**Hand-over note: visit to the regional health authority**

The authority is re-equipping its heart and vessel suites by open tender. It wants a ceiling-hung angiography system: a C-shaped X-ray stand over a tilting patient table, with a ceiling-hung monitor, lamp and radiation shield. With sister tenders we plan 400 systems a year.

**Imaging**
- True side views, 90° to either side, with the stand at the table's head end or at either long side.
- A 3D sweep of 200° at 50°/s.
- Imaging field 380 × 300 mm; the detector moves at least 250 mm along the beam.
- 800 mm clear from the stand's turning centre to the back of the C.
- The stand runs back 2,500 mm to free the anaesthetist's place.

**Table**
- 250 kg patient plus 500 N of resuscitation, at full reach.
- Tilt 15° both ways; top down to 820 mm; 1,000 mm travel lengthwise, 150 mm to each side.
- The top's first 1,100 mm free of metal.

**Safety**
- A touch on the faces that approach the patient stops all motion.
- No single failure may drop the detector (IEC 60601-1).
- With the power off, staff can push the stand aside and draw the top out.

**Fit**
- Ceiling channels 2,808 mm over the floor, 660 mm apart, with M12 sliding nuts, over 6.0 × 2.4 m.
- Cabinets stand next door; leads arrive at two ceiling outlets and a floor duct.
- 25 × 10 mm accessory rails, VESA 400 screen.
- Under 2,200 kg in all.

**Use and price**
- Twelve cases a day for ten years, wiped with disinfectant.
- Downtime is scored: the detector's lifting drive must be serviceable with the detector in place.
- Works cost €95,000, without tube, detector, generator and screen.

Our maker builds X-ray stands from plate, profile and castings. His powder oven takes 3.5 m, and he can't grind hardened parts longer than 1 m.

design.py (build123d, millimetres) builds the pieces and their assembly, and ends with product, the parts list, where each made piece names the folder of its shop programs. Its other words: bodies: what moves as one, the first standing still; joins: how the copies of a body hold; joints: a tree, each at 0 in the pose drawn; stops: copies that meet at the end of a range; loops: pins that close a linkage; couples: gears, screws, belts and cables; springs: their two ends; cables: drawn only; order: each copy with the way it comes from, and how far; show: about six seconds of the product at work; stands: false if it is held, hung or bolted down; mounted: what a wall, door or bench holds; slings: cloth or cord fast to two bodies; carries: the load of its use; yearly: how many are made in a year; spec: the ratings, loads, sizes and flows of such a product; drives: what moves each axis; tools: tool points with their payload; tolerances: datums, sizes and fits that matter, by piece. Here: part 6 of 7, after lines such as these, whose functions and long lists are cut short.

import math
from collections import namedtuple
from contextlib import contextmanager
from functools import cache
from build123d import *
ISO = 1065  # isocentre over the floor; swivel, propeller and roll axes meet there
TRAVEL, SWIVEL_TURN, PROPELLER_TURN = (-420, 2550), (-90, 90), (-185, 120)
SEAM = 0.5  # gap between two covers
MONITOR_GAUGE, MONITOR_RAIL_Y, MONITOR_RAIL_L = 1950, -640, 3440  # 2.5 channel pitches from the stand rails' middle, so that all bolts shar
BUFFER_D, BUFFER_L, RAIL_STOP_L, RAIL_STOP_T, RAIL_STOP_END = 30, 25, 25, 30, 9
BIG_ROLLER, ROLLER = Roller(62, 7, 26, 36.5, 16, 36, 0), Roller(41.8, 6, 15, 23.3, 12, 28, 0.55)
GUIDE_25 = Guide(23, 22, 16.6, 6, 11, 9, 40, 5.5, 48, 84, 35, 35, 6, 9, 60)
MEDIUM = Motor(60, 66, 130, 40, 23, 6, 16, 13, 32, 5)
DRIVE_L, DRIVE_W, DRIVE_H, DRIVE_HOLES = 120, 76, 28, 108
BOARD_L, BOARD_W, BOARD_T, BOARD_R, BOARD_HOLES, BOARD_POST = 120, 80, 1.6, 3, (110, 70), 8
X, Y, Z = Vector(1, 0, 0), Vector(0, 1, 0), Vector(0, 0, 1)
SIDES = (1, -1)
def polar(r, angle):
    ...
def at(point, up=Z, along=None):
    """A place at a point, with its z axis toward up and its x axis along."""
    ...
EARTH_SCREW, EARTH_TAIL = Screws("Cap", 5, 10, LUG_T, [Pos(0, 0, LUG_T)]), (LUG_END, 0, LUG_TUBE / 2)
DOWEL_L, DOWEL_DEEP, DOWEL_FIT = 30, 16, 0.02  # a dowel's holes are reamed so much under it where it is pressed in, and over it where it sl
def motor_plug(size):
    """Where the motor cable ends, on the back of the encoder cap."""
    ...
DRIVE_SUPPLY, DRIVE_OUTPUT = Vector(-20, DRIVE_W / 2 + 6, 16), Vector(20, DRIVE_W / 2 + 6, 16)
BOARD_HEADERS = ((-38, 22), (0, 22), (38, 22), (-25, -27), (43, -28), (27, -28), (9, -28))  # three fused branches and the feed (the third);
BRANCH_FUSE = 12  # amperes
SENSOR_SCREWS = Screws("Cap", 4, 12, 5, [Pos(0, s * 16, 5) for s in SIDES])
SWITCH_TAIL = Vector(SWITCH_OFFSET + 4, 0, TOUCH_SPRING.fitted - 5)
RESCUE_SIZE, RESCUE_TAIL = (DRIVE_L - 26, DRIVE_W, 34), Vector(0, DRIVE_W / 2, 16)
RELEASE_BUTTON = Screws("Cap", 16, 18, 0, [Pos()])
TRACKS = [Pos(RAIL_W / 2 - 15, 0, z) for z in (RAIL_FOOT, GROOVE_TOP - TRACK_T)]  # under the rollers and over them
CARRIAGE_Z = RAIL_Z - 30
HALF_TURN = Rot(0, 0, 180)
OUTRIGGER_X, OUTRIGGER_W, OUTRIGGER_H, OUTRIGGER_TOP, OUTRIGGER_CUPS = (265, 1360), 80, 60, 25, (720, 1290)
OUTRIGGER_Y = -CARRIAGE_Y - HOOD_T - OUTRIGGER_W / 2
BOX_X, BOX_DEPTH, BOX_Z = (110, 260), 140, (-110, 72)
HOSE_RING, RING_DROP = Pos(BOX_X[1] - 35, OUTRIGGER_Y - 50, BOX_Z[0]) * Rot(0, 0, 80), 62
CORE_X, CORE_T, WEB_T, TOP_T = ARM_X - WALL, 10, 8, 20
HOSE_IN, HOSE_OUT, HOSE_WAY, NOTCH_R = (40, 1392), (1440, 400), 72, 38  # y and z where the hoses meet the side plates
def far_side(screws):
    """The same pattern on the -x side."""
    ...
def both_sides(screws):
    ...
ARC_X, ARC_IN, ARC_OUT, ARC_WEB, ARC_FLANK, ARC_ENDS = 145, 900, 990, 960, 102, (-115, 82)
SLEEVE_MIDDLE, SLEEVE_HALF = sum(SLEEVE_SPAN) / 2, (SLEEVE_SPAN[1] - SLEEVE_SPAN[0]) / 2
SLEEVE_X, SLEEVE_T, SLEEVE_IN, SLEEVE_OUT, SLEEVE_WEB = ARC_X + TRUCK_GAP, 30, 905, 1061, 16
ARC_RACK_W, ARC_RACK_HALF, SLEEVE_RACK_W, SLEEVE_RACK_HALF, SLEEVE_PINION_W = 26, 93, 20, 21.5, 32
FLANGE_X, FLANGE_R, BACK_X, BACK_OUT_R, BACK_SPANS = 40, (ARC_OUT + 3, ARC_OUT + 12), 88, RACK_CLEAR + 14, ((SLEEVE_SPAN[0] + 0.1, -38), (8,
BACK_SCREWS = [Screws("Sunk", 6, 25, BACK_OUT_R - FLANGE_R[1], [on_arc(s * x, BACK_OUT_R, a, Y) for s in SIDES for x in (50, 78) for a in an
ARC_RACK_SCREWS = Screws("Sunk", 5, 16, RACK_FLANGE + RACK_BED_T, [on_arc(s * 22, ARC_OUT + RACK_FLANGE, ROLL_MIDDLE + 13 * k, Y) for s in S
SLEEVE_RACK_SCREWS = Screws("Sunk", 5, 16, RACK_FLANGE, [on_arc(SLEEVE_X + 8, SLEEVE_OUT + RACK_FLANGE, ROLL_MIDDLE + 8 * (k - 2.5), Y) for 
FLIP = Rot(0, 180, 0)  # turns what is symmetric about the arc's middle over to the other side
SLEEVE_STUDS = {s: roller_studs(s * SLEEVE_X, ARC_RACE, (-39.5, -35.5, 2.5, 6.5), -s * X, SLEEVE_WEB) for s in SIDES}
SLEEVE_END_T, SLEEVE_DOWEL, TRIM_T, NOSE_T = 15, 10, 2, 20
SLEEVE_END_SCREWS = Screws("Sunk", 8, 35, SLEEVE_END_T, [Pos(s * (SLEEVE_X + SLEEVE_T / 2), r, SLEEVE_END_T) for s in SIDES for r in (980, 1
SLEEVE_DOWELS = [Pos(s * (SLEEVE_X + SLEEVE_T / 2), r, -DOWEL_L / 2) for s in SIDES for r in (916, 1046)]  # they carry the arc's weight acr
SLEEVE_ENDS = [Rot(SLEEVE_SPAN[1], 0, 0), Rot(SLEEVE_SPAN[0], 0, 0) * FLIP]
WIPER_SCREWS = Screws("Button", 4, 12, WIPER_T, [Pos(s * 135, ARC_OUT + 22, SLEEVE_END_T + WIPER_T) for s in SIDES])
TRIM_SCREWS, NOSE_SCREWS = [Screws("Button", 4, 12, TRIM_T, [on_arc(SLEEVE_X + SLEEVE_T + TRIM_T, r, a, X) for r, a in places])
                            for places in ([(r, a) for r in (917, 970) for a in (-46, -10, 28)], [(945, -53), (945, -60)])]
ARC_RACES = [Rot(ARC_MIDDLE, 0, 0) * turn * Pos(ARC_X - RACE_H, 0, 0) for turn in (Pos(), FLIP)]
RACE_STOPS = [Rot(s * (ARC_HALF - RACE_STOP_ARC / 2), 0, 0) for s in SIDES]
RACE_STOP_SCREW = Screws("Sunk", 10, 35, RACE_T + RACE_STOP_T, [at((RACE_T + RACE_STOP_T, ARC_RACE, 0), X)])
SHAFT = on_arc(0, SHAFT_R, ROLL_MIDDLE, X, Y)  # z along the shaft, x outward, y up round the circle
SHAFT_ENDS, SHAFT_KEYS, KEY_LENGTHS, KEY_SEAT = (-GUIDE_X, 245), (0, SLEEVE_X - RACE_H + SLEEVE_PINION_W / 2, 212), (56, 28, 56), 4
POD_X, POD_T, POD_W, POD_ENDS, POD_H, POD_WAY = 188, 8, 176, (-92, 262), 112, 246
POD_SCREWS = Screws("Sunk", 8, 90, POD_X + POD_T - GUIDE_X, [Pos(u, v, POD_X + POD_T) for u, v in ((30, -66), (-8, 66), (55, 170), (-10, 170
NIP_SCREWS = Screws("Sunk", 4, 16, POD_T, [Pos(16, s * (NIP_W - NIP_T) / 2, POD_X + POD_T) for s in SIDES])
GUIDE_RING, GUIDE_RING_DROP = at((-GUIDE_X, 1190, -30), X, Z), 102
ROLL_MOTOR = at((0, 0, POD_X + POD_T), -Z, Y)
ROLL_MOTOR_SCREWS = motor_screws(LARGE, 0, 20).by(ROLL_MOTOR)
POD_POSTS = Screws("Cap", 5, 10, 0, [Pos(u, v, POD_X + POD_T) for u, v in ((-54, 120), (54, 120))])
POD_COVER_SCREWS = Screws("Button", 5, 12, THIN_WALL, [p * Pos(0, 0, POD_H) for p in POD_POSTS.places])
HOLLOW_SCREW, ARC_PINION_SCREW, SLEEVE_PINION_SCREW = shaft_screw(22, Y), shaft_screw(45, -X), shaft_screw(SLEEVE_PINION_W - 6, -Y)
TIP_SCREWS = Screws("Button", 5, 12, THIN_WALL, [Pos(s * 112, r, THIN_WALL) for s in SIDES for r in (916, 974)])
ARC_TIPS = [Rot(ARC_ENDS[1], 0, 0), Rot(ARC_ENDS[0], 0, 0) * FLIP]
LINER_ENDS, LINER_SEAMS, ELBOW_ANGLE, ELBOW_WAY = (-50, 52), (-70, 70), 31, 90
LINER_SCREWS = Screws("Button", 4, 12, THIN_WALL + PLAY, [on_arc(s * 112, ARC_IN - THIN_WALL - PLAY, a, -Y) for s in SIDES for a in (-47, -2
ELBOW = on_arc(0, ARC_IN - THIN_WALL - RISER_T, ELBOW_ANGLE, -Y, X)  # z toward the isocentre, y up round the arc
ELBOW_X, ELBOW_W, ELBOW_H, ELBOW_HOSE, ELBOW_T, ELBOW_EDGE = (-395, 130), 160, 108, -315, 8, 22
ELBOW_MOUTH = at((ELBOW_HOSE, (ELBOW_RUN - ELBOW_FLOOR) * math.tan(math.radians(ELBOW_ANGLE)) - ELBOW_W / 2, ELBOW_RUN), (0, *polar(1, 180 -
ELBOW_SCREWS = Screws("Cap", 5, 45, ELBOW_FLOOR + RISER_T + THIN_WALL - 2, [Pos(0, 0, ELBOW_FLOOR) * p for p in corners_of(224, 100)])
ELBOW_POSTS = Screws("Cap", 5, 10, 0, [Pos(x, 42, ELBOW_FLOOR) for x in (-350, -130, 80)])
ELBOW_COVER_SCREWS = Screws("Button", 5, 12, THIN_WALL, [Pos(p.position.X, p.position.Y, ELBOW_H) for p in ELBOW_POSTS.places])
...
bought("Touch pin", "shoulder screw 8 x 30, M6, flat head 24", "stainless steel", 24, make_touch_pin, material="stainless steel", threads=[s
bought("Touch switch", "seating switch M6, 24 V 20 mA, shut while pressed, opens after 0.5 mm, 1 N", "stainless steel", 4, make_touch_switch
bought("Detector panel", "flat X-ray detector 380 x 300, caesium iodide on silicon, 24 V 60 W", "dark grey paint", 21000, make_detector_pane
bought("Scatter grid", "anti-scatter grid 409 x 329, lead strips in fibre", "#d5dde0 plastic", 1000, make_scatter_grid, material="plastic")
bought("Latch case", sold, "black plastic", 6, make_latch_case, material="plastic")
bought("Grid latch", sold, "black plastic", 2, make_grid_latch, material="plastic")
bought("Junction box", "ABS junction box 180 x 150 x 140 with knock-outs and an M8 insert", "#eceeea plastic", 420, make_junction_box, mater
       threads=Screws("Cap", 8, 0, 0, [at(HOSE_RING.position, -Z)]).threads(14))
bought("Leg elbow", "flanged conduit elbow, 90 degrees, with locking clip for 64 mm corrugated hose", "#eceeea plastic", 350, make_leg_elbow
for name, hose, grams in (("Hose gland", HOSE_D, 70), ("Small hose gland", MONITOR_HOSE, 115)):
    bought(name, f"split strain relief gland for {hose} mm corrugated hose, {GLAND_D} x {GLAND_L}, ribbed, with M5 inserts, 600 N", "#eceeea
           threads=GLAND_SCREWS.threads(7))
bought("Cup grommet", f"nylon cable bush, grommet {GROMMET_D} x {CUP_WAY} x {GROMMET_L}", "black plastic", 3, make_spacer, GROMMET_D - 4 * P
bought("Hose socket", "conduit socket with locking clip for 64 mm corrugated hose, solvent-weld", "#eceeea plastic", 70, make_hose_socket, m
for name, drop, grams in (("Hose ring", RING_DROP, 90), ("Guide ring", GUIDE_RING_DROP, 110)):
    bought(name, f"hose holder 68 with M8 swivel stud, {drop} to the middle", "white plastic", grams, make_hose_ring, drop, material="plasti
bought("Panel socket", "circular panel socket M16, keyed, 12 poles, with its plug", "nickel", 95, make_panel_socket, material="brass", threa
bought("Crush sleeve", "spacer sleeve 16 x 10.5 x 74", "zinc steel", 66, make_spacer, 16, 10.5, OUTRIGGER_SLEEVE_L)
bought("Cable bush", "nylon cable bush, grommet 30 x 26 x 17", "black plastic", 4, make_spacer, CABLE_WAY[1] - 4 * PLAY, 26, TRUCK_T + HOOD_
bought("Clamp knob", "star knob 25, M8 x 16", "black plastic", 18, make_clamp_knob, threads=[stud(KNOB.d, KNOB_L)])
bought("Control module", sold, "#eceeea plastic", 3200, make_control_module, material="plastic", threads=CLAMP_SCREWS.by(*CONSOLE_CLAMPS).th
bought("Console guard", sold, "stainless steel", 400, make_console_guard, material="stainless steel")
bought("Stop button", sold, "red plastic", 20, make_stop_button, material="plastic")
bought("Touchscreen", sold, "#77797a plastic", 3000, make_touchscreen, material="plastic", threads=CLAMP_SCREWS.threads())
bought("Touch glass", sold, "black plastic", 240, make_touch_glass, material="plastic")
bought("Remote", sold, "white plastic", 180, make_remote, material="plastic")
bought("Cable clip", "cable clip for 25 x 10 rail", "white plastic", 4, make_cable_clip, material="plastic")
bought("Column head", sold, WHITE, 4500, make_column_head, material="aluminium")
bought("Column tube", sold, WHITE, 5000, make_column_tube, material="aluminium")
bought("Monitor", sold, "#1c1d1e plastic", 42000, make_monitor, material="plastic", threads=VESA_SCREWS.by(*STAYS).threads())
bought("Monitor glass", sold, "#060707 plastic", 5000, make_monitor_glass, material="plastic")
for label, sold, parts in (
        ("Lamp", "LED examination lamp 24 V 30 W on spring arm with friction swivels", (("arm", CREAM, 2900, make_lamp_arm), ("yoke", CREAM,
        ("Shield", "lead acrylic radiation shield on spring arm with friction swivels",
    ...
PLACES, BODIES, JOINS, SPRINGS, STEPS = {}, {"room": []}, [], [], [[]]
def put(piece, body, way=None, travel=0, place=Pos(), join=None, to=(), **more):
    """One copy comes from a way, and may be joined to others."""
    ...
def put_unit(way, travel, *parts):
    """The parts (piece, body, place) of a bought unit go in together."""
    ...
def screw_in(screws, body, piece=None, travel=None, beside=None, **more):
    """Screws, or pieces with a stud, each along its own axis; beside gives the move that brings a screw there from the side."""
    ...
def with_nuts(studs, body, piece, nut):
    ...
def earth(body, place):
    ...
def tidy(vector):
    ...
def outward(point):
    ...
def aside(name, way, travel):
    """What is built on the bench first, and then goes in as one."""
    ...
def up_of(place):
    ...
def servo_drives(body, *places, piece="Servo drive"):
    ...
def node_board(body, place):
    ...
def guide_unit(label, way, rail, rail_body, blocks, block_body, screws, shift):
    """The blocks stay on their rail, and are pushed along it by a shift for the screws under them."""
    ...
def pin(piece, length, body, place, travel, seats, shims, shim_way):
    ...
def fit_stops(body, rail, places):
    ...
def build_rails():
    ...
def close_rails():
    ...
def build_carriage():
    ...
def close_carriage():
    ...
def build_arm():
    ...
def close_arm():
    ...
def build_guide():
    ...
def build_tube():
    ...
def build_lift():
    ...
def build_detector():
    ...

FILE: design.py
def build_roll():
    b, rotor = "arc", "roll rotor"
    with aside("arc with tube and detector", -Y, 400):
        arc = put("Arc", b)
        for side, race in zip(SIDES, ARC_RACES):
            put("Arc race", b, side * X, 40, race, "glue", arc)
            for place in RACE_STOPS:
                put("Race stop", b, side * X, 30, race * place)
            screw_in(RACE_STOP_SCREW.by(*RACE_STOPS).by(race), b)
        put("Arc rack", b, X, 200)
        put("Rack bed", b, join="glue", to=arc, in_place="poured")
        screw_in(ARC_RACK_SCREWS, b)
        put("Arc liner", b, -Y, 60, join="glue", to=arc)
        screw_in(LINER_SCREWS, b)
        build_tube()
        for place in ARC_TIPS:
            put("Arc tip", b, up_of(place), 30, place)
            screw_in(TIP_SCREWS.by(place), b)
        build_lift()
        build_detector()
        for side, hand in zip(SIDES, ("right", "left")):
            put(f"Lift shell {hand}", b, side * X, 200)
        screw_in(both_sides(HOUSING_SCREWS), b)
        put("Elbow neck", b, up_of(ELBOW), 60, ELBOW)
        put("Elbow plate", b, up_of(ELBOW), 60, ELBOW)
        screw_in(ELBOW_SCREWS.by(ELBOW), b)
        screw_in(ELBOW_POSTS.by(ELBOW), b, "Elbow post")
        elbow = put("Arc elbow", b, up_of(ELBOW), ELBOW_H, ELBOW)
        screw_in(ELBOW_COVER_SCREWS.by(ELBOW), b)
        put("Hose socket", b, -Z, 30, ELBOW * ELBOW_MOUTH, "glue", elbow)
    cheeks = []
    for side, piece, turn in zip(SIDES, ("Sleeve cheek", "Sleeve cheek left"), (Pos(), FLIP)):
        with aside(f"sleeve side {side:+d}", side * X, 150):
            cheeks.append(put(piece, "sleeve"))
            put("Sleeve race", "sleeve", -side * X, 40, Rot(SLEEVE_MIDDLE, 0, 0) * turn * Pos(SLEEVE_X, 0, 0) * FLIP, "glue", cheeks[-1])
            with_nuts(SLEEVE_STUDS[side], "sleeve", "Roller", "Roller nut")
            if side > 0:
                put("Sleeve rack", "sleeve", SHAFT.x_axis.direction, 30)
                screw_in(SLEEVE_RACK_SCREWS, "sleeve")
    for piece, span, screws in zip(("Lower sleeve back", "Upper sleeve back"), BACK_SPANS, BACK_SCREWS):
        put(piece, "sleeve", path=[(0, *tidy(polar(70, sum(span) / 2))), tidy(-400 * X)])
        screw_in(screws, "sleeve", travel=80, beside=outward)
    for k, place in enumerate(SLEEVE_ENDS):
        with aside(f"sleeve end {k + 1}", place.y_axis.direction, 100):
            end = put("Sleeve end", "sleeve", place=place)
            put("Rack wiper", "sleeve", up_of(place), 20, place)
            screw_in(WIPER_SCREWS.by(place), "sleeve")
        screw_in(SLEEVE_END_SCREWS.by(place), "sleeve", beside=outward)
        for dowel in SLEEVE_DOWELS:
            put("Sleeve dowel", "sleeve", up_of(place), DOWEL_L + 2, place * dowel, "press", [end, cheeks[(place * dowel).position.X < 0]])
    for side in SIDES:
        with aside(f"sleeve trim {side:+d}", side * X, 40):
            put("Sleeve trim", "sleeve", place=Pos(-(side < 0) * (2 * (SLEEVE_X + SLEEVE_T) + TRIM_T), 0, 0))
            put("Sleeve nose", "sleeve", -side * X, 20, Pos(-(side < 0) * (2 * (SLEEVE_X + SLEEVE_T) - NOSE_T), 0, 0))
            screw_in(NOSE_SCREWS if side > 0 else far_side(NOSE_SCREWS), "sleeve")
        screw_in(TRIM_SCREWS if side > 0 else far_side(TRIM_SCREWS), "sleeve")
    seat, motor = SHAFT * Pos(0, 0, SHAFT_KEYS[1] - SLEEVE_PINION_W / 2), SHAFT * ROLL_MOTOR
    put("Short key", rotor, SHAFT.x_axis.direction, 10, SHAFT * Pos(0, 0, SHAFT_KEYS[1]), "press", "Roll shaft-1")
    put("Sleeve pinion", rotor, X, 130, seat)
    screw_in(SLEEVE_PINION_SCREW.by(seat), rotor, travel=30)
    for place in POD_SCREWS.places:
        put("Pod post", "guide", X, 30, SHAFT * place * Pos(0, 0, -POD_SCREWS.grip))
    with aside("pod plate and guard", X, 130):
        put("Pod plate", "guide", place=SHAFT)
        put("Nip guard", "guide", -X, 20, SHAFT)
        screw_in(NIP_SCREWS.by(SHAFT), "guide")
    screw_in(POD_SCREWS.by(SHAFT), "guide")
    put("Long key", rotor, SHAFT.x_axis.direction, 10, SHAFT * Pos(0, 0, SHAFT_KEYS[2]), "press", "Roll shaft-1")
    output = SHAFT * at((0, 0, POD_X + POD_T), -Z, X)
    put_unit(X, 100, ("Roll gearmotor", "guide", motor), ("Roll output", rotor, output))
    screw_in(ROLL_MOTOR_SCREWS.by(SHAFT), "guide")
    screw_in(HOLLOW_SCREW.by(output), rotor, travel=45)
    screw_in(POD_POSTS.by(SHAFT), "guide", "Pod cover post")
    put("Pod cover", "guide", X, 130, SHAFT)
    screw_in(POD_COVER_SCREWS.by(SHAFT), "guide")


def build_pedestal():
    b, across = "saddle", Pos(-2 * SADDLE_X - CHEEK_T, 0, 0)
    floor = put("Floor plate", "room", Z, 50)
    put("Table column", "room", Z, 50, Pos(), "weld", floor)
    put("Socket panel", "room", Z, 50, Pos(), "weld", floor)
    with_nuts(SOCKETS, "room", "Panel socket", "Socket nut")
    servo_drives("room", *TABLE_DRIVES)
    node_board("room", TABLE_BOARD)
    earth("room", TABLE_EARTH)
    for rail, blocks in zip(LIFT_RAILS, (LIFT_BLOCKS[:2], LIFT_BLOCKS[2:])):
        guide_unit("Lift", -Y, rail, "room", blocks, b, LIFT_RAIL_SCREWS, TABLE_LIFT[0])
    put_unit(Z, 50, ("Table jack", "room", JACK), ("Jack spindle", "jack rotor", JACK), ("Jack nut", b, JACK_NUT))
    screw_in(JACK_SCREWS, "room")
    with aside("saddle frame", Z, 250):
        cheek = put("Saddle cheek", b)
        plate = put("Saddle plate", b, -X, 30, Pos(), "weld", cheek)
        inner = [plate, put("Nut shelf", b, -Y, 30, Pos(), "weld", [cheek, plate]), put("Ram bridge", b, -X, 30, Pos(), "weld", cheek)]
        lugs = [put("Ram lug", b, Z, 30, Pos(s * (LUG_GAP + CHEEK_T / 2), RAM_Y, RAM_FOOT), "weld", inner[-1]) for s in SIDES]
        put("Saddle cheek", b, -X, 30, across, "weld", inner)
    screw_in(LIFT_BLOCK_SCREWS.by(*LIFT_BLOCKS), b, aside={"Jack nut-1": tidy(-30 * Z)})
    screw_in(JACK_NUT_SCREWS, b)
    put("Spindle stop", "jack rotor", Z, 20, JACK * SPINDLE_STOP)
    screw_in(SPINDLE_STOP_SCREW.by(JACK * SPINDLE_STOP), "jack rotor")
    put_unit(Z, 60, ("Tilt ram", "ram", Pos(0, RAM_Y, RAM_FOOT)), ("Tilt rod", "ram rod", Pos(0, RAM_Y, RAM_HEAD)))
    pin("Ram pin", RAM_PIN_L, b, at((0, RAM_Y, RAM_FOOT), X), 180, lugs, LUG_GAP - PIN_SHIM, -Y)
    for turn, way in ((Pos(), X), (HALF_TURN, -X)):
        put("Plinth", "room", way, 220, turn)
        screw_in(PLINTH_SCREWS.by(turn), "room")
    put("Pedestal deck", b, Z, 320, DECK)
    screw_in(both_sides(DECK_SCREWS).by(DECK), b)
    with aside("tilt frame", Z, 100):
        plate = put("Tilt plate", "head")
        cheeks = [put("Tilt cheek", "head", -Z, 30, Pos(x, 0, 0), "weld", plate) for x in (0, -2 * TILT_X - CHEEK_T)]
        lugs = [put("Ram lug", "head", -Z, 30, Pos(s * (LUG_GAP + CHEEK_T / 2), RAM_Y, RAM_HEAD) * FLIP, "weld", plate) for s in SIDES]
        for side, cheek in zip(SIDES, cheeks):
            put("Tilt bush", "head", -side * X, 20, at((side * TILT_X, *PIVOT), side * X), "press", cheek)
    pin("Tilt pin", TILT_PIN_L, b, at((0, *PIVOT), X), TILT_PIN_L + 10, ["Saddle cheek-1", "Saddle cheek-2"], SADDLE_X + CHEEK_T, Y)
    pin("Ram pin", RAM_PIN_L, "head", at((0, RAM_Y, RAM_HEAD), X), 180, lugs, LUG_GAP - PIN_SHIM, -Y)
    bellows = put("Bellows", b, Z, 330, BELLOWS, "glue", "Pedestal deck-1")
    put("Head cover", "head", Z, 90, Pos(), "glue", bellows)
    screw_in(HEAD_SCREWS.on_crown(), "head")
    for side, hand in zip(SIDES, ("right", "left")):
        with aside(f"{hand} shell and edge", side * X, 260):
            put(f"Switch edge {hand}", b, -Z, 30, Pos(), "glue", put(f"Pedestal shell {hand}", b))
    screw_in(both_sides(PEDESTAL_SCREWS).by(DECK), b)

def build_top():
    with aside("floats", Z, 60):
        put("Cross plate", "cross")
        for rail, blocks in zip(CROSS_RAILS, (CROSS_BLOCKS[:2], CROSS_BLOCKS[2:])):
            guide_unit("Cross", -Z, rail, "cross", blocks, "head", CROSS_RAIL_SCREWS, CROSS_FLOAT - 10)
        for place in STOP_PLACES:
            put("Float stop", "cross", place.x_axis.direction, 20, place)
            screw_in(STOP_SCREWS.by(place), "cross")
        with aside("float drive", Z, 70):
            put_unit(None, 0, ("Float gearmotor", "cross", FLOAT_MOTOR), ("Float output", "float rotor", FLOAT_MOTOR))
            put("Float bracket", "cross", X, 60)
            screw_in(FLOAT_MOTOR_SCREWS, "cross")
            put("Float pinion", "float rotor", X, 40, FLOAT_MOTOR * Pos(0, 0, MEDIUM.shoulder))
            screw_in(FLOAT_SCREW.by(FLOAT_MOTOR * Pos(0, 0, MEDIUM.shoulder)), "float rotor", travel=25)
        screw_in(FLOAT_FEET, "cross")
        servo_drives("cross", FLOAT_DRIVE)
        earth("cross", FLOAT_EARTH)
        servo_drives("cross", TABLE_RESCUE, piece="Rescue unit")
        screw_in(RELEASE_BUTTON.by(TABLE_BUTTON), "cross", "Release button")
        put("Brake strip", "cross", -Z, 30, BRAKE)
        screw_in(STRIP_SCREWS.by(BRAKE), "cross")
        put("Cross scale", "cross", -Z, 30, SCALE, "glue", "Cross plate-1")
        with aside("float base and brake", -Z, 40):
            put("Float base", "head")
            for place in LEAF_SCREWS.by(BRAKE).places:
                put("Drive shim", "head", Z, 10, place * Pos(0, 0, -LEAF_SCREWS.grip))
            with aside("magnet on its leaf", Z, 20):
                put("Brake leaf", "head", place=BRAKE)
                put("Cross brake", "head", Z, 10, BRAKE)
                screw_in(BRAKE_SCREWS.by(BRAKE), "head")
            screw_in(LEAF_SCREWS.by(BRAKE), "head")
            put("Cross sensor", "head", Z, 10, READ_HEAD)
            screw_in(SENSOR_SCREWS.by(READ_HEAD), "head")
            with aside("block and buffers", Z, 20):
                put("Buffer block", "head", place=BUFFER_BLOCK)
                screw_in(FLOAT_BUFFERS.by(BUFFER_BLOCK), "head", "Float buffer")
            screw_in(BUFFER_BLOCK_SCREWS.by(BUFFER_BLOCK), "head")
        screw_in(CROSS_BLOCK_SCREWS.by(*CROSS_BLOCKS), "head")
        for k, place in enumerate(BEAMS):
            with aside(f"top beam {k + 1}", Z, 80):
                put("Top beam", "top", place=place)
                guide_unit("Long", -Z, place * LONG_RAIL, "top", LONG_BLOCKS[2 * k:2 * k + 2], "cross", LONG_RAIL_SCREWS, 2 * GUIDE_25.pitch)
                if k == 0:
                    put("Float rack", "top", -X, 20, place * RACK)
                    screw_in(RACK_SCREWS.by(place * RACK), "top")
                for post in RAIL_POSTS:
                    put("Rail post", "top", place.x_axis.direction, 30, place * post)
                put("Side rail", "top", place.x_axis.direction, 30, place)
                screw_in(SIDE_RAIL_SCREWS.by(place), "top")
        screw_in(LONG_BLOCK_SCREWS.by(*LONG_BLOCKS), "cross")
        for piece, place in zip(("Top saddle", "Top end"), END_PLACES):
            put(piece, "top", place.y_axis.direction, 30, place)
            screw_in(END_SCREWS.by(place), "top")
    screw_in(BASE_SCREWS, "head", travel=80)
    put("Tabletop", "top", Z, 50)
    screw_in(TOP_SCREWS.by(*BEAMS), "top", travel=120, beside=outward)


def hang_accessories():
    b = "top"
    on_rail = lambda y: Pos(-SIDE_RAIL_X, y, SIDE_RAIL_Z)
    rail_end = BEAM_L / 2 + END_T

    def clamps(*places):
        for place in places:
            put("Rail clamp", b, X, 30, place)
            screw_in(CLAMP_SCREWS.by(place), b)

    here = on_rail(CURTAIN_Y)
    with aside("curtain and clamp", Y, BEAM_Y + rail_end - CURTAIN_Y + 100):
        put("Curtain bar", b, place=here)
        clamps(here)
        put("Curtain flap", b, -X, 20, here * FIXED_PANEL)
        screw_in(FLAP_SCREWS.by(here * FIXED_PANEL), b)
        for piece in ("Curtain", "Apron", "Apron stay"):
            put(piece, b, up_of(SWUNG_PANEL), 20, here * SWUNG_PANEL)
        for place in APRON_SCREWS.places:
            put("Stay hinge", b, up_of(SWUNG_PANEL), 20, here * SWUNG_PANEL * Pos(place.position.X, 0, HINGE_SEAT))
        screw_in(CURTAIN_SCREWS.by(here * SWUNG_PANEL), b)
        screw_in(APRON_SCREWS.by(here * SWUNG_PANEL), b)
    console, screen = on_rail(CONSOLE_Y), on_rail(SCREEN_Y)
    with aside("console and clamps", -Y, CONSOLE_Y - BEAM_Y + rail_end + CONSOLE_L / 2):
        put_unit(None, 0, ("Control module", b, console), ("Console guard", b, console), ("Stop button", b, console * Pos(-70, -200, CONSOLE_Z[1])))
        clamps(*[console * p for p in CONSOLE_CLAMPS])
    with aside("screen and clamp", -Y, SCREEN_Y - BEAM_Y + rail_end + CLAMP_L):
        put_unit(None, 0, ("Touchscreen", b, screen), ("Touch glass", b, screen * SCREEN), ("Remote", b, screen * SCREEN))
        clamps(screen)
    screw_in(KNOB.by(here, screen, *[console * p for p in CONSOLE_CLAMPS]), b, "Clamp knob")
    for y in CLIP_YS:
        put("Cable clip", b, -Y, y - BEAM_Y + rail_end + 20, on_rail(y), "clamp", "Side rail-2")


def build_bridge():
    b, trolley = "bridge", Pos(TROLLEY_X, 0, 0)
    with aside("bridge and trolley", -Y, BRIDGE_Y - MONITOR_RAIL_Y + MONITOR_RAIL_L / 2 + 260):
        put("Bridge hanger", b)
        for k, piece in enumerate(("Head beam", "Foot beam")):
            beam = put(piece, b, -Z, 30, BRIDGE_BEAMS[k])
            for track in TRACKS:
                put("Bridge track", b, -SIDES[k] * Y, 40, BRIDGE_BEAMS[k] * track, "glue", beam)
        put("Bridge hanger", b, Z, 30, HALF_TURN)
        screw_in(HANGER_SCREWS.by(Pos(), HALF_TURN), b)
        with_nuts(HANGER_STUDS.by(Pos(), HALF_TURN), b, "Big roller", "Lock nut")
        with aside("trolley and rollers", X, BRIDGE_ENDS[1] - TROLLEY_X + TROLLEY_L):
            put("Trolley", "trolley", place=trolley)
            with_nuts(TROLLEY_STUDS.by(trolley), "trolley", "Big roller", "Lock nut")
        for place in BRIDGE_BEAMS:
            fit_stops(b, place, TROLLEY_STOPS)
        put("Hose ring", b, -Z, 15, BEAM_RING)
        put("Hose ring", "trolley", -Z, 15, trolley * TROLLEY_RING)
    frame = trolley * Rot(0, 0, MONITOR_ANGLE)
    put_unit(-Z, 50, ("Column head", "trolley", trolley), ("Column tube", "monitor", frame))
    from_column = lambda point: Vector(point.X - TROLLEY_X, point.Y).normalized() * 200
    screw_in(COLUMN_SCREWS.by(trolley), "trolley", travel=40, beside=from_column)
    with aside("monitor frame", -Z, 50):
        yoke = put("Monitor yoke", "monitor", place=frame)
        caps = [put("Yoke cap", "monitor", s * frame.y_axis.direction, 20, frame * Pos(0, s * YOKE_L / 2 + 5 * (s > 0), 0), "weld", yoke) for s in SIDES]
        for place in STAYS:
            put("Monitor stay", "monitor", -Z, 30, frame * place, "weld", yoke)
        put("Monitor guard", "monitor", -frame.x_axis.direction, 80, frame, "weld", caps)
    screw_in(YOKE_SCREWS.by(frame), "monitor", beside=from_column)
    put_unit(-frame.x_axis.direction, 100, ("Monitor", "monitor", frame), ("Monitor glass", "monitor", frame))
    screw_in(VESA_SCREWS.by(*[frame * p for p in STAYS]), "monitor", travel=STAY_W + 20)
    earth("monitor", frame * MONITOR_EARTH)
    for label, hub, links in (("Lamp", LAMP_HUB, LAMP_LINKS), ("Shield", SHIELD_HUB, SHIELD_LINKS)):
        put("Arm post", b, Y, 30, hub)
        screw_in(POST_SCREWS.by(hub), b)
        put_unit(-Z, 40, (f"{label} hub", b, hub), *[(f"{label} {part}", f"{label.lower()} {part}", place) for part, place in links.items()])
        screw_in(HUB_SCREWS.by(hub), b)


def arm_links(hub, angle, bend):
    elbow = hub * Rot(0, 0, angle) * Pos(EXTENSION_L, 0, SEAM) * Rot(0, 0, bend)
    return elbow, {"extension": hub * Rot(0, 0, angle), "shoulder": elbow, "arm": elbow}


(LAMP_ELBOW, LAMP_LINKS), (SHIELD_ELBOW, SHIELD_LINKS) = arm_links(LAMP_HUB, LAMP_ANGLE, LAMP_BEND), arm_links(SHIELD_HUB, SHIELD_ANGLE, SHIELD_BEND)
LAMP_LINKS.update(yoke=LAMP_ELBOW * LAMP_STEM, head=LAMP_ELBOW * LAMP_STEM * LAMP_AXLE * Rot(LAMP_TILT, 0, 0))
SHIELD_LINKS.update(wrist=SHIELD_ELBOW, yoke=SHIELD_ELBOW * SHIELD_STEM, pane=SHIELD_ELBOW * SHIELD_STEM * PANE_AXLE)
ROOM, CARRIAGE, ISOCENTRE, TABLE, BRIDGE = Pos(), Pos(0, 0, CARRIAGE_Z), Pos(0, 0, ISO), Pos(0, TABLE_Y, 0), Pos(0, BRIDGE_Y, BRIDGE_Z)
for home, stages in ((ROOM, [build_rails]), (CARRIAGE, [build_carriage]), (ISOCENTRE, [build_arm, build_guide, build_roll]), (CARRIAGE, [close_carriage]), (ISOCENTRE, [close_arm]),
                     (TABLE, [build_pedestal, build_top, hang_accessories]), (BRIDGE, [build_bridge]), (ROOM, [close_rails])):
    for stage in stages:
        stage()

def copies(piece):
    maker, sizes = MAKERS[piece]
    part = maker(*sizes)
    return [place * part for place in PLACES[piece]]


if __name__ == "__main__":
    assembly = Compound(children=[
        *copies("Stand rail"),  # Stand rail
        *copies("Stand track"),  # Stand track
        *copies("Monitor rail"),  # Monitor rail
        *copies("Monitor track"),  # Monitor track
        *copies("Travel rack"),  # Travel rack
        *copies("Outlet plate"),  # Outlet plate
        *copies("Hose cup"),  # Hose cup
        *copies("Hose gland"),  # Hose gland
        *copies("Small hose gland"),  # Small hose gland
        *copies("Carriage plate"),  # Carriage plate
        *copies("Truck"),  # Truck
        *copies("Carriage rib"),  # Carriage rib
        *copies("Big roller"),  # Big roller
        *copies("Lock nut"),  # Lock nut
        *copies("Counter roller"),  # Counter roller
        *copies("Travel gearmotor"),  # Travel gearmotor
        *copies("Travel output"),  # Travel output
        *copies("Travel bracket"),  # Travel bracket
        *copies("Travel pinion"),  # Travel pinion
        *copies("Swivel outer ring"),  # Swivel outer ring
        *copies("Swivel inner ring"),  # Swivel inner ring
        *copies("Swivel gearmotor"),  # Swivel gearmotor
        *copies("Swivel output"),  # Swivel output
        *copies("Drive pinion"),  # Drive pinion
        *copies("Swivel sensor"),  # Swivel sensor
        *copies("Servo drive"),  # Servo drive
        *copies("Rescue unit"),  # Rescue unit
        *copies("Board post"),  # Board post
        *copies("Node board"),  # Node board
        *copies("Earth lug"),  # Earth lug
        *copies("Arm side"),  # Arm side
        *copies("Arm top"),  # Arm top
        *copies("Front web"),  # Front web
        *copies("Back web"),  # Back web
        *copies("Bearing plate"),  # Bearing plate
        *copies("Swivel neck"),  # Swivel neck
        *copies("Arm lid"),  # Arm lid
        *copies("Swivel gear"),  # Swivel gear
        *copies("Swivel shim"),  # Swivel shim
        *copies("Propeller outer ring"),  # Propeller outer ring
        *copies("Propeller inner ring"),  # Propeller inner ring
        *copies("Propeller gearmotor"),  # Propeller gearmotor
        *copies("Propeller output"),  # Propeller output
        *copies("Propeller pinion"),  # Propeller pinion
        *copies("Propeller sensor"),  # Propeller sensor
        *copies("Large servo drive"),  # Large servo drive
        *copies("Propeller barrel"),  # Propeller barrel
        *copies("Guide dowel"),  # Guide dowel
        *copies("Diamond pin"),  # Diamond pin
        *copies("Swivel stop"),  # Swivel stop
        *copies("Propeller stop"),  # Propeller stop
        *copies("Detector stop"),  # Detector stop
        *copies("Stop pin"),  # Stop pin
        *copies("Small stop pin"),  # Small stop pin
        *copies("Cap screw M12x60"),  # Cap screw M12x60
        *copies("Propeller gear"),  # Propeller gear
        *copies("Propeller shim"),  # Propeller shim
        *copies("Roll guide"),  # Roll guide
        *copies("Guide ring"),  # Guide ring
        *copies("Roller"),  # Roller
        *copies("Roller nut"),  # Roller nut
        *copies("Guide baffle"),  # Guide baffle
        *copies("Arc pinion"),  # Arc pinion
        *copies("Roll shaft"),  # Roll shaft
        *copies("Long key"),  # Long key
        *copies("Long spacer"),  # Long spacer
        *copies("Short spacer"),  # Short spacer
        *copies("Shaft bearing outer"),  # Shaft bearing outer
        *copies("Shaft bearing inner"),  # Shaft bearing inner
        *copies("Arc"),  # Arc
        *copies("Arc race"),  # Arc race
        *copies("Race stop"),  # Race stop
        *copies("Arc rack"),  # Arc rack
        *copies("Rack bed"),  # Rack bed
        *copies("Arc liner"),  # Arc liner
        *copies("Tube seat"),  # Tube seat
        *copies("X-ray tube"),  # X-ray tube
        *copies("Tube cradle"),  # Tube cradle
        *copies("Seat shim"),  # Seat shim
        *copies("Seat washer"),  # Seat washer
        *copies("Turntable"),  # Turntable
        *copies("Turntable output"),  # Turntable output
        *copies("Collimator"),  # Collimator
        *copies("Tube cover"),  # Tube cover
        *copies("Hood post"),  # Hood post
        *copies("Hood frame"),  # Hood frame
        *copies("Touch spring"),  # Touch spring
        *copies("Hood ledge"),  # Hood ledge
        *copies("Touch switch"),  # Touch switch
        *copies("Touch pin"),  # Touch pin
        *copies("Beam window"),  # Beam window
        *copies("Beam hood"),  # Beam hood
        *copies("Arc tip"),  # Arc tip
        *copies("Detector mast"),  # Detector mast
        *copies("Mast guide rail"),  # Mast guide rail
        *copies("Mast guide block"),  # Mast guide block
        *copies("Nut arm"),  # Nut arm
        *copies("Lift drive"),  # Lift drive
        *copies("Lift spindle"),  # Lift spindle
        *copies("Lift nut"),  # Lift nut
        *copies("Lift cheek"),  # Lift cheek
        *copies("Drive shim"),  # Drive shim
        *copies("Trim weight"),  # Trim weight
        *copies("Housing post"),  # Housing post
        *copies("Lift front"),  # Lift front
        *copies("Front lug"),  # Front lug
        *copies("Turn plate"),  # Turn plate
        *copies("Detector outer ring"),  # Detector outer ring
        *copies("Detector inner ring"),  # Detector inner ring
        *copies("Detector gearmotor"),  # Detector gearmotor
        *copies("Detector output"),  # Detector output
        *copies("Detector pinion"),  # Detector pinion
        *copies("Detector frame"),  # Detector frame
        *copies("Detector spigot"),  # Detector spigot
        *copies("Detector panel"),  # Detector panel
        *copies("Bezel frame"),  # Bezel frame
        *copies("Bezel ledge"),  # Bezel ledge
        *copies("Bezel post"),  # Bezel post
        *copies("Detector lid"),  # Detector lid
        *copies("Detector bezel"),  # Detector bezel
        *copies("Scatter grid"),  # Scatter grid
        *copies("Latch case"),  # Latch case
        *copies("Grid latch"),  # Grid latch
        *copies("Detector gear"),  # Detector gear
        *copies("Turn cover post"),  # Turn cover post
        *copies("Turn cover"),  # Turn cover
        *copies("Lift shell right"),  # Lift shell right
        *copies("Lift shell left"),  # Lift shell left
        *copies("Elbow neck"),  # Elbow neck
        *copies("Elbow plate"),  # Elbow plate
        *copies("Elbow post"),  # Elbow post
        *copies("Arc elbow"),  # Arc elbow
        *copies("Hose socket"),  # Hose socket
        *copies("Sleeve cheek"),  # Sleeve cheek
        *copies("Sleeve race"),  # Sleeve race
        *copies("Sleeve rack"),  # Sleeve rack
        *copies("Sleeve cheek left"),  # Sleeve cheek left
        *copies("Lower sleeve back"),  # Lower sleeve back
        *copies("Upper sleeve back"),  # Upper sleeve back
        *copies("Sleeve end"),  # Sleeve end
        *copies("Rack wiper"),  # Rack wiper
        *copies("Sleeve dowel"),  # Sleeve dowel
        *copies("Sleeve trim"),  # Sleeve trim
        *copies("Sleeve nose"),  # Sleeve nose
        *copies("Short key"),  # Short key
        *copies("Sleeve pinion"),  # Sleeve pinion
        *copies("Pod post"),  # Pod post
        *copies("Pod plate"),  # Pod plate
        *copies("Nip guard"),  # Nip guard
        *copies("Roll gearmotor"),  # Roll gearmotor
        *copies("Roll output"),  # Roll output
        *copies("Pod cover post"),  # Pod cover post
        *copies("Pod cover"),  # Pod cover
        *copies("Carriage cover"),  # Carriage cover
        *copies("Outrigger"),  # Outrigger
        *copies("Cup grommet"),  # Cup grommet
        *copies("Crush sleeve"),  # Crush sleeve
        *copies("Cable bush"),  # Cable bush
        *copies("Junction box"),  # Junction box
        *copies("Hose ring"),  # Hose ring
        *copies("Tray post"),  # Tray post
        *copies("Arm tray"),  # Arm tray
        *copies("Cap lug"),  # Cap lug
        *copies("Hub cap"),  # Hub cap
        *copies("Leg shell right"),  # Leg shell right
        *copies("Leg bumper"),  # Leg bumper
        *copies("Leg shell left"),  # Leg shell left
        *copies("Release button"),  # Release button
        *copies("Leg elbow"),  # Leg elbow
        *copies("Floor plate"),  # Floor plate
        *copies("Table column"),  # Table column
        *copies("Socket panel"),  # Socket panel
        *copies("Panel socket"),  # Panel socket
        *copies("Socket nut"),  # Socket nut
        *copies("Lift guide rail"),  # Lift guide rail
        *copies("Lift guide block"),  # Lift guide block
        *copies("Table jack"),  # Table jack
        *copies("Jack spindle"),  # Jack spindle
        *copies("Jack nut"),  # Jack nut
        *copies("Saddle cheek"),  # Saddle cheek
        *copies("Saddle plate"),  # Saddle plate
        *copies("Nut shelf"),  # Nut shelf
        *copies("Ram bridge"),  # Ram bridge
        *copies("Ram lug"),  # Ram lug
        *copies("Spindle stop"),  # Spindle stop
        *copies("Tilt ram"),  # Tilt ram
        *copies("Tilt rod"),  # Tilt rod
        *copies("Pin shim"),  # Pin shim
        *copies("Ram pin"),  # Ram pin
        *copies("Circlip"),  # Circlip
        *copies("Plinth"),  # Plinth
        *copies("Pedestal deck"),  # Pedestal deck
        *copies("Tilt plate"),  # Tilt plate
        *copies("Tilt cheek"),  # Tilt cheek
        *copies("Tilt bush"),  # Tilt bush
        *copies("Tilt pin"),  # Tilt pin
        *copies("Bellows"),  # Bellows
        *copies("Head cover"),  # Head cover
        *copies("Pedestal shell right"),  # Pedestal shell right
        *copies("Switch edge right"),  # Switch edge right
        *copies("Pedestal shell left"),  # Pedestal shell left
        *copies("Switch edge left"),  # Switch edge left
        *copies("Cross plate"),  # Cross plate
        *copies("Cross guide rail"),  # Cross guide rail
        *copies("Cross guide block"),  # Cross guide block
        *copies("Float stop"),  # Float stop
        *copies("Float gearmotor"),  # Float gearmotor
        *copies("Float output"),  # Float output
        *copies("Float bracket"),  # Float bracket
        *copies("Float pinion"),  # Float pinion
        *copies("Brake strip"),  # Brake strip
        *copies("Cross scale"),  # Cross scale
        *copies("Float base"),  # Float base
        *copies("Brake leaf"),  # Brake leaf
        *copies("Cross brake"),  # Cross brake
        *copies("Cross sensor"),  # Cross sensor
        *copies("Buffer block"),  # Buffer block
        *copies("Float buffer"),  # Float buffer
        *copies("Top beam"),  # Top beam
        *copies("Long guide rail"),  # Long guide rail
        *copies("Long guide block"),  # Long guide block
        *copies("Float rack"),  # Float rack
        *copies("Rail post"),  # Rail post
        *copies("Side rail"),  # Side rail
        *copies("Top saddle"),  # Top saddle
        *copies("Top end"),  # Top end
        *copies("Tabletop"),  # Tabletop
        *copies("Curtain bar"),  # Curtain bar
        *copies("Rail clamp"),  # Rail clamp
        *copies("Curtain flap"),  # Curtain flap
        *copies("Curtain"),  # Curtain
        *copies("Apron"),  # Apron
        *copies("Apron stay"),  # Apron stay
        *copies("Stay hinge"),  # Stay hinge
        *copies("Control module"),  # Control module
        *copies("Console guard"),  # Console guard
        *copies("Stop button"),  # Stop button
        *copies("Touchscreen"),  # Touchscreen
        *copies("Touch glass"),  # Touch glass
        *copies("Remote"),  # Remote
        *copies("Clamp knob"),  # Clamp knob
        *copies("Cable clip"),  # Cable clip
        *copies("Bridge hanger"),  # Bridge hanger
        *copies("Head beam"),  # Head beam
        *copies("Bridge track"),  # Bridge track
        *copies("Foot beam"),  # Foot beam
        *copies("Trolley"),  # Trolley
        *copies("Rail stop"),  # Rail stop
        *copies("Buffer"),  # Buffer
        *copies("Column head"),  # Column head
        *copies("Column tube"),  # Column tube
        *copies("Monitor yoke"),  # Monitor yoke
        *copies("Yoke cap"),  # Yoke cap
        *copies("Monitor stay"),  # Monitor stay
        *copies("Monitor guard"),  # Monitor guard
        *copies("Monitor"),  # Monitor
        *copies("Monitor glass"),  # Monitor glass
        *copies("Arm post"),  # Arm post
        *copies("Lamp hub"),  # Lamp hub
        *copies("Lamp extension"),  # Lamp extension
        *copies("Lamp shoulder"),  # Lamp shoulder
        *copies("Lamp arm"),  # Lamp arm
        *copies("Lamp yoke"),  # Lamp yoke
        *copies("Lamp head"),  # Lamp head
        *copies("Shield hub"),  # Shield hub
        *copies("Shield extension"),  # Shield extension
        *copies("Shield shoulder"),  # Shield shoulder
        *copies("Shield arm"),  # Shield arm
        *copies("Shield wrist"),  # Shield wrist
        *copies("Shield yoke"),  # Shield yoke
        *copies("Shield pane"),  # Shield pane
        *copies("Tie bar"),  # Tie bar
        *copies("Tie arm"),  # Tie arm
        *copies("Tie foot"),  # Tie foot
        *copies("Buffer stub"),  # Buffer stub
        *copies("Rail cap"),  # Rail cap
        *copies("Beam cap"),  # Beam cap
        *copies("Sunk screw M5x16"),  # Sunk screw M5x16
        *copies("Sunk screw M5x20"),  # Sunk screw M5x20
        *copies("Button screw M5x12"),  # Button screw M5x12
        *copies("Cap screw M6x16"),  # Cap screw M6x16
        *copies("Cap screw M8x20"),  # Cap screw M8x20
        *copies("Set screw M6x12"),  # Set screw M6x12
        *copies("Cap screw M12x45"),  # Cap screw M12x45
        *copies("Set screw M6x10"),  # Set screw M6x10
        *copies("Cap screw M8x25"),  # Cap screw M8x25
        *copies("Cap screw M4x12"),  # Cap screw M4x12
        *copies("Cap screw M4x10"),  # Cap screw M4x10
        *copies("Cap screw M3x6"),  # Cap screw M3x6
        *copies("Cap screw M5x10"),  # Cap screw M5x10
        *copies("Cap screw M12x130"),  # Cap screw M12x130
        *copies("Cap screw M10x45"),  # Cap screw M10x45
        *copies("Cap screw M10x30"),  # Cap screw M10x30
        *copies("Set screw M8x10"),  # Set screw M8x10
        *copies("Cap screw M10x80"),  # Cap screw M10x80
        *copies("Cap screw M10x50"),  # Cap screw M10x50
        *copies("Cap screw M5x12"),  # Cap screw M5x12
        *copies("Set screw M6x6"),  # Set screw M6x6
        *copies("Sunk screw M10x35"),  # Sunk screw M10x35
        *copies("Button screw M4x12"),  # Button screw M4x12
        *copies("Sunk screw M8x30"),  # Sunk screw M8x30
        *copies("Cap screw M8x35"),  # Cap screw M8x35
        *copies("Sunk screw M8x50"),  # Sunk screw M8x50
        *copies("Cap screw M6x20"),  # Cap screw M6x20
        *copies("Button screw M6x12"),  # Button screw M6x12
        *copies("Button screw M4x8"),  # Button screw M4x8
        *copies("Cap screw M4x20"),  # Cap screw M4x20
        *copies("Cap screw M6x45"),  # Cap screw M6x45
        *copies("Cap screw M5x25"),  # Cap screw M5x25
        *copies("Cap screw M4x25"),  # Cap screw M4x25
        *copies("Cap screw M6x30"),  # Cap screw M6x30
        *copies("Set screw M4x6"),  # Set screw M4x6
        *copies("Sunk screw M4x16"),  # Sunk screw M4x16
        *copies("Sunk screw M6x30"),  # Sunk screw M6x30
        *copies("Sunk screw M6x20"),  # Sunk screw M6x20
        *copies("Button screw M4x10"),  # Button screw M4x10
        *copies("Sunk screw M4x12"),  # Sunk screw M4x12
        *copies("Cap screw M6x25"),  # Cap screw M6x25
        *copies("Cap screw M5x45"),  # Cap screw M5x45
        *copies("Sunk screw M6x25"),  # Sunk screw M6x25
        *copies("Sunk screw M8x35"),  # Sunk screw M8x35
        *copies("Sunk screw M8x90"),  # Sunk screw M8x90
        *copies("Cap screw M5x16"),  # Cap screw M5x16
        *copies("Cap screw M10x100"),  # Cap screw M10x100
        *copies("Cap screw M5x20"),  # Cap screw M5x20
        *copies("Cap screw M8x30"),  # Cap screw M8x30
        *copies("Sunk screw M12x35"),  # Sunk screw M12x35
        *copies("Button screw M5x10"),  # Button screw M5x10
        *copies("Cap screw M6x22"),  # Cap screw M6x22
        *copies("Cap screw M6x35"),  # Cap screw M6x35
        *copies("Button screw M6x10"),  # Button screw M6x10
        *copies("Cap screw M6x12"),  # Cap screw M6x12
        *copies("Sunk screw M8x55"),  # Sunk screw M8x55
        *copies("Cap screw M12x25"),  # Cap screw M12x25
        *copies("Cap screw M8x45"),  # Cap screw M8x45
        *copies("Button screw M5x25"),  # Button screw M5x25
        *copies("Cap screw M10x25"),  # Cap screw M10x25
        *copies("Sunk screw M8x40"),  # Sunk screw M8x40
        *copies("Cap screw M8x16"),  # Cap screw M8x16
    ])


# ---------------------------------------------------------------- the product
def spot(place):
    return [round(v, 4) for v in place.position]


def joint(name, kind, on, moves, place, axis, span=None, **more):
    return {"name": name, "type": kind, "on": on, "moves": moves, "at": spot(place), "axis": list(axis), **({"range": list(span)} if span else {}), **more}


def follows(follower, driver, ratio, first, second, unit=True):
    return {"follows": follower, "drive": driver, "ratio": ratio, "between": [first, second], **({"unit": True} if unit else {})}


def drive(name, label, rated, peak, speed, parts=("gearmotor", "output")):
    return {"joint": name, "by": [f"{label} {part}-1" for part in parts], "rated": rated, "peak": peak, "speed": speed, "brake": True}


def nearest(piece, place):
    return f"{piece}-{min(range(len(PLACES[piece])), key=lambda k: (PLACES[piece][k].position - place.position).length) + 1}"


def stops(name, span, first, second):
    return [{"joint": name, "at": end, "between": [first, second]} for end in span]


def roller_stop(name, end, axle, way):
    """A roller at the end of its run meets a buffer."""
    return {"joint": name, "at": end, "between": [nearest("Big roller", axle), nearest("Buffer", Pos(way * (end + math.copysign(BIG_ROLLER.d / 2 + BUFFER_L, end))) * axle)]}


def swing(span, drawn):
    return [end - drawn for end in span]


# Stand, table, monitor and arms share one room, and "after" names a pose in which the others are out of the way of a joint's whole range.
# Nothing has to move first: in use the controller keeps stand and table apart, and the staff the rest
PARKED = {"travel": TRAVEL[1]}
BESIDE_TABLE = {"swivel": -90, "long float": LONG_FLOAT[0], "shield swivel": -60}
MONITOR_AWAY = {"trolley run": TROLLEY_RUN[1], "monitor swivel": -MONITOR_ANGLE}
MONITOR_EDGEWISE = {**PARKED, "monitor swivel": 90 - MONITOR_ANGLE, "lamp swivel": -180}
LAMP_CLEAR = {**MONITOR_AWAY, "shield swivel": -200}
LAMP_OUT = {**LAMP_CLEAR, "lamp swivel": -100}
# The friction joints of the spring arms: name, the part that stands, the part that turns, a place whose z is the axis, range, and the pose that clears the way
ARM_JOINTS = [(f"{label.lower()} {name}", f"{label} {first}", f"{label} {second}", BRIDGE * place, span, after) for label, joints in (
    ("Lamp", (("swivel", "hub", "extension", LAMP_HUB, swing(ARM_SWING, LAMP_ANGLE), LAMP_CLEAR), ("elbow", "extension", "shoulder", LAMP_ELBOW, swing(ELBOW_SWING, LAMP_BEND), LAMP_OUT),
              ("rise", "shoulder", "arm", LAMP_ELBOW * ROOT, LAMP_RISE, LAMP_OUT), ("turn", "arm", "yoke", LAMP_LINKS["yoke"], None, LAMP_OUT),
              ("tilt", "yoke", "head", LAMP_LINKS["head"] * LAMP_PIVOT, swing(LAMP_TILTS, LAMP_TILT), LAMP_OUT))),
    ("Shield", (("swivel", "hub", "extension", SHIELD_HUB, swing(ARM_SWING, SHIELD_ANGLE), PARKED), ("elbow", "extension", "shoulder", SHIELD_ELBOW, swing(ELBOW_SWING, SHIELD_BEND), PARKED),
                ("rise", "shoulder", "arm", SHIELD_ELBOW * ROOT, SHIELD_RISE, PARKED), ("wrist", "arm", "wrist", SHIELD_ELBOW * WRIST, SHIELD_WRIST, PARKED),
                ("turn", "wrist", "yoke", SHIELD_LINKS["yoke"], None, PARKED), ("tilt", "yoke", "pane", SHIELD_LINKS["pane"] * PANE_PIVOTS[0], SHIELD_TILTS, PARKED))))
    for name, first, second, place, span, after in joints]
RAM_STROKE, LIFT_RUN = 115, (TABLE_LIFT[0] - OVERRUN, TABLE_LIFT[1] + OVERRUN)

# Electrics. The cabinet, with the breakers, the safety relay and the contactor, is left out: the leads end at the two ceiling outlets and at the floor duct.
#   48 V, 20 A breaker, 2 x 4 mm2    -> carriage, through board 1: drive 1 travel, drive 2 swivel (10 A each); the board reads the swivel sensor
#   48 V, 50 A breaker, 2 x 16 mm2   -> arm, past the board: the large drive, propeller (42 A, 60 A for seconds), which reads its sensor; to its motor 4 x 16 mm2, and a lead for brake and encoder
#   48 V, 25 A breaker, 2 x 6 mm2    -> arm, past the board: drive 3 roll (21 A, 48 A for seconds); to its motor, through the barrel, 4 x 4 mm2
#   48 V, 10 A breaker, 2 x 1.5 mm2  -> arc, through board 2: drive 4 detector lift (4 A), drive 5 detector turn (1.5 A), to their motors 4 x 0.75 mm2; the board reads both touch loops
#   48 V, 20 A breaker, 2 x 4 mm2    -> table, past the board: drive 6 lift (18 A); to its motor 4 x 4 mm2
#   48 V, 20 A breaker, 2 x 4 mm2    -> table, through board 3: drive 7 tilt, drive 8 long float (10 A each); the board releases the cross brake and reads the cross scale
#   24 V, 6 A fuse and 0.75 mm2 in each feed -> logic, brakes, turntable and through it the collimator, detector, control module, touchscreen, lamp; each board has a 1.1 A fuse of its own
#   +-62.5 kV, 1 A pulsed, from the generator -> X-ray tube; a five-core lead drives its anode and brings its thermal switch back; oil flow and return carry its heat to the cabinet's cooler
#   230 V, 4 A fuse, and video       -> monitor
# A board has one feed and three branches, each with a 12 A fuse and one plug; a branch to a drive is wired with 2 x 1.5 mm2, and the plug of the CAN lead to the arm has no 48 V pins.
# A 10 A motor is wired with 4 x 1.5 mm2. Each drive's I2t limit is set to its motor's rated current, and guards the motor's cable.
# Each other motor cable carries three phases, the brake and the encoder; each supply cable carries 48 V, 24 V, both channels of safe torque off, CAN and protective earth.
# Carriage, arm, tube seat, floor plate, cross plate and monitor yoke each have an earth lug of their own, on a patch that is masked from the coat.
# The axes move only while a control is held. The stop button's two contacts run in the control module's lead to its socket, and from there straight down the floor duct to the safety relay.
# That opens the contactor and both channels of safe torque off: the motors' brakes fall in, and either channel alone cuts the board's brake output, whatever its processor does.
# The jack's limit switches and the two switch edges are closed loops on the lift drive's limit inputs; an edge that is touched stops the way down.
# The four switches of a collision frame lie in series with a 4k7 resistor at the far end, and the board measures that loop: a touch, a broken lead and a short all stop every axis,
# which may then only back away. Near the table the controller holds the faces to 80 mm/s, so that they stop within 6 of their 15 mm.
# Only the fast sweep is quicker, and it starts only after a slow trial run over the same way. The lift screw's brake is wired beside its motor's.
# Two rescue units, charged from the 24 V, free the patient with the power off or the stop button down. While a button on the leg is held, one lifts the brakes of travel and swivel;
# while the button under the top is held, the other lifts the cross brake and, if the top is level within 3 degrees, the long float's. These gears run back, and no weight drives them.
# A 48 V battery in the cabinet, ahead of the contactor, feeds the tilt and all 24 V with the power off, so that a tilted top can be levelled from the control module first.
# Most plugs are not drawn, and neither are the cables inside the hoses
Wiring = namedtuple("Wiring", "d cores mm2 amperes guard")  # a 48 V cable and its protection, to IEC 60204-1 at 40 C
BRANCH = Wiring(8, 2, 1.5, BRANCH_FUSE, "fuse on the node board")
ARC_FEED, FEED, ROLL_FEED, PROPELLER_FEED = [Wiring(d, 2, mm2, amperes, "breaker in the cabinet") for d, mm2, amperes in ((8, 1.5, 10), (13, 4, 20), (15, 6, 25), (21, 16, 50))]
DETECTOR_PHASES, PHASES, STOUT_PHASES, PROPELLER_PHASES = [Wiring(d, 4, mm2, amperes, "at most, by the drive's I2t limit") for d, mm2, amperes in ((6, 0.75, 4), (8, 1.5, 10), (14, 4, 21), (22, 16, 42))]
LEAD_BEND, HV_BEND, HV_D, LOOM_D = 3.1, 8.75, 12, 34  # bend radii in diameters: common leads, high tension; the loom bends as widely as the high-tension pair in its middle


def cable(d, finish, *stretches, hangs=False, bend=LEAD_BEND):
    """A cable by its corners, in stretches (link's origin, body, corners ...). It runs straight between bends of so many diameters, or hangs in one sweep."""
    corners = [(body, (origin * Pos(p)).position) for origin, body, *points in stretches for p in points]
    runs = [q - p for (_, p), (_, q) in zip(corners, corners[1:])]
    through = [(*corners[0], runs[0])]
    for k, ((body, p), a, b) in enumerate(zip(corners[1:], runs, runs[1:])):
        if hangs:
            a, b = a * (0.5 if k else 1), b * (0.5 if k < len(runs) - 2 else 1)
            through += [(body, p - a * (1 - t) ** 2 + b * t ** 2, a * (1 - t) + b * t) for t in (0.25, 0.5, 0.75, 1)]
        else:
            a, b, half, r = a.normalized(), b.normalized(), math.radians(a.get_angle(b)) / 2, bend * d
            through += [(body, p - a * r * math.tan(half), a), (body, p + (b - a).normalized() * r * (1 / math.cos(half) - 1), a + b), (body, p + b * r * math.tan(half), b)]
    through += [] if hangs else [(*corners[-1], runs[-1])]
    return {"d": d, "finish": finish, "through": [[body, [round(v, 1) for v in p], [round(v, 3) for v in way.normalized()]] for body, p, way in through]}


def power(wiring, *stretches):
    return {**cable(wiring.d, POWER, *stretches), "conductors": f"{wiring.cores} x {wiring.mm2} mm2", "protection": f"{wiring.amperes} A {wiring.guard}"}


def high_tension(finish, *stretches):
    return cable(HV_D, finish, *stretches, bend=HV_BEND)


def off(place, point, way, length):
    """A plug on a placed piece, and a point straight in front of it."""
    return [(place * Pos(Vector(point) + way * k)).position for k in (0, length)]


def supply(place, length):
    return off(place, DRIVE_SUPPLY, Y, length)[::-1]


def output(place, length):
    return off(place, DRIVE_OUTPUT, Y, length)


def motor(place, size, length):
    return off(place, motor_plug(size), X, length)[::-1]


def header(place, k, height):
    return off(place, (*BOARD_HEADERS[k], BOARD_POST + BOARD_T + 0.5), Z, height)


def rescue(place, u, length):
    return off(place, RESCUE_TAIL + X * u, Y, length)


def drive_io(place, height):
    """A drive's terminals for its brake and 24 V."""
    return off(place, (30, 0, DRIVE_H), Z, height)[::-1]


def switch_tail(pin, length):
    return off(pin, SWITCH_TAIL, X, length)


def round_arc(x, r, start, end):
    count = math.ceil(abs(end - start) / 16)
    return [(x, *polar(r, start + (end - start) * k / count)) for k in range(count + 1)]


HOSE, POWER, SIGNAL, LEAD, EARTH = "#e6e7e3 rubber", "#d8661c rubber", "black rubber", "#c4c6c2 rubber", "#9bc53d rubber"
HV_PAIR = ("red rubber", "blue rubber")
CUP_Z, DUCT_Z = OUTRIGGER_TOP - OUTRIGGER_H - 22, OUTRIGGER_TOP - OUTRIGGER_H / 2
BOX_MIDDLE, RING_EYE, ELBOW_END = sum(BOX_X) / 2, (0, 0, -RING_DROP), ELBOW * ELBOW_MOUTH
TROLLEY, GUIDE_EYE = Pos(TROLLEY_X, 0, 0), (0, 0, -GUIDE_RING_DROP)
MONITOR_FRAME = BRIDGE * TROLLEY * Rot(0, 0, MONITOR_ANGLE)
ON_RAIL = TABLE * Pos(-SIDE_RAIL_X, 0, SIDE_RAIL_Z)
HUB_WAY = [(CORE_X + 30, HOSE_IN[0] + y, HOSE_IN[1] + z) for y, z in ((-8, -6), (14, 10.5), (19, -8))]  # loom, propeller feed, roll feed
LOOM_RISE = 18  # the loom crests high in the side plate's hole
LEG_RUN, LEG_BACK_RUN = [(1010, 1335), (1150, 945), (1375, 545), (HOSE_OUT[0], HOSE_OUT[1] + LOOM_RISE)], [(820, 1400), (900, 1425), (1125, 1425), (1258, 985)]
IN_ARC, IN_POD_WAY = (ARC_IN + ARC_WEB) / 2, POD_WAY + 2.5
ON_WEB, ON_LINER, HV_STEP = IN_ARC + 16, IN_ARC - 15, 14  # radii of the outer and the inner lane; degrees from bend to bend


def turn_back(place, out, *corners):
    """From a drive's output, back past its end."""
    return [*output(place, out), *[(place * Pos(p)).position for p in corners]]


def from_hose(u, v, reach):
    """From a lead's place in the hose, straight on into the arc's elbow."""
    return off(ELBOW_END, (u, v, 50), -Z, 50 + reach)


def along_arc(in_hose, x, y, z, end, r=IN_ARC):
    """From the hose, over a corner in the elbow, through the liner, and on inside the arc."""
    return [*from_hose(*in_hose), (ELBOW * Pos(x, y, z)).position, *round_arc(x, r, ELBOW_ANGLE + math.degrees(y / IN_ARC), end)]


def to_socket(socket, in_hose, corner, x, y):
    """High tension: aslant through the liner, round in the arc's width, under the other leads, and off the arc's curve in line with its socket."""
    plug = (socket * Pos(0, 0, 22)).position
    return [*from_hose(*in_hose), (ELBOW * Pos(corner)).position, (x, *polar(ON_WEB, ELBOW_ANGLE + math.degrees(y / IN_ARC))),
            *[(x, *polar(r, ELBOW_ANGLE - k * HV_STEP)) for k, r in enumerate((ON_WEB, ON_LINER), 1)],
            *round_arc(plug.X, ON_LINER, ELBOW_ANGLE - 3 * HV_STEP, math.degrees(math.asin(plug.Z / ON_LINER))), plug]


def down_mast(x, way, out):
    """A loop that rolls beside the lift's motor, then over the nut arm and down inside the mast."""
    return ((ISOCENTRE, "arc", (x, 345, 805), (x, 345, 715), (x, 285, 715)),
            (ISOCENTRE, "mast", (x, 285, MAST_WAYS[1]), (way, 255, MAST_WAYS[1]), (way, MAST_MIDDLE, MAST_WAYS[1]), (out, MAST_MIDDLE, MAST_WAYS[0])))


def up_pedestal(k, x, dx):
    """From the table's board, through a loop for the tilt, and up the riser."""
    return ((TABLE, "room", *header(TABLE_BOARD, k, 150)), (TABLE, "saddle", (x, -140, 330), (x, -140, 560), (x, -60, 560), (x, -60, 420), (x, 20, 420)),
            (TABLE, "head", *[(RISER[0] + dx, RISER[1] + dx, z) for z in (760, CROSS_Z - 15)]))


def to_rescue(dx, z, u):
    """From the flat loop, up through the cross plate to the rescue unit."""
    x, y = CROSS_WAY[0] + dx, CROSS_WAY[1] - 8
    return (108, y, z), (x, y, z), (x, y, CROSS_TOP + 12), (x, -130, CROSS_TOP + 8), (-10, -200, CROSS_TOP + 10), *rescue(TABLE_RESCUE, u, 22)[::-1]


def table_lead(x, z, side, *start):
    """Along the clips, down to the floor, and under the pedestal's shells to its socket."""
    face, fall = PANEL_Y - PLUG_L, -PLINTH_Y - 26
    return cable(7, LEAD, (ON_RAIL, "top", *start, (x, -1240, -30), (x - 30, -1240, -68), (x - 10, -1050, -46), (x, -690, -46)),
                 (TABLE, "room", (-200, -590, 800), (side - 50, -525, 380), (side, -474, 4), (side, fall, 4), (0, fall, z), (0, face, z)))


def cup_to_cup(dx, dy, dz):
    """Inside the outrigger, from hose to hose."""
    xs, end = (OUTRIGGER_CUPS[1] + dx, OUTRIGGER_CUPS[0] - dx), CUP_Z - 50
    return CARRIAGE, "carriage", *[(x, OUTRIGGER_Y + dy, z) for x, z in zip((xs[0], *xs, xs[1]), (end, DUCT_Z + dz, DUCT_Z + dz, end))]


def earth_lead(origin, body, lug, *start):
    return cable(4, EARTH, (origin, body, *start, *off(lug, EARTH_TAIL, X, 24)[::-1]))
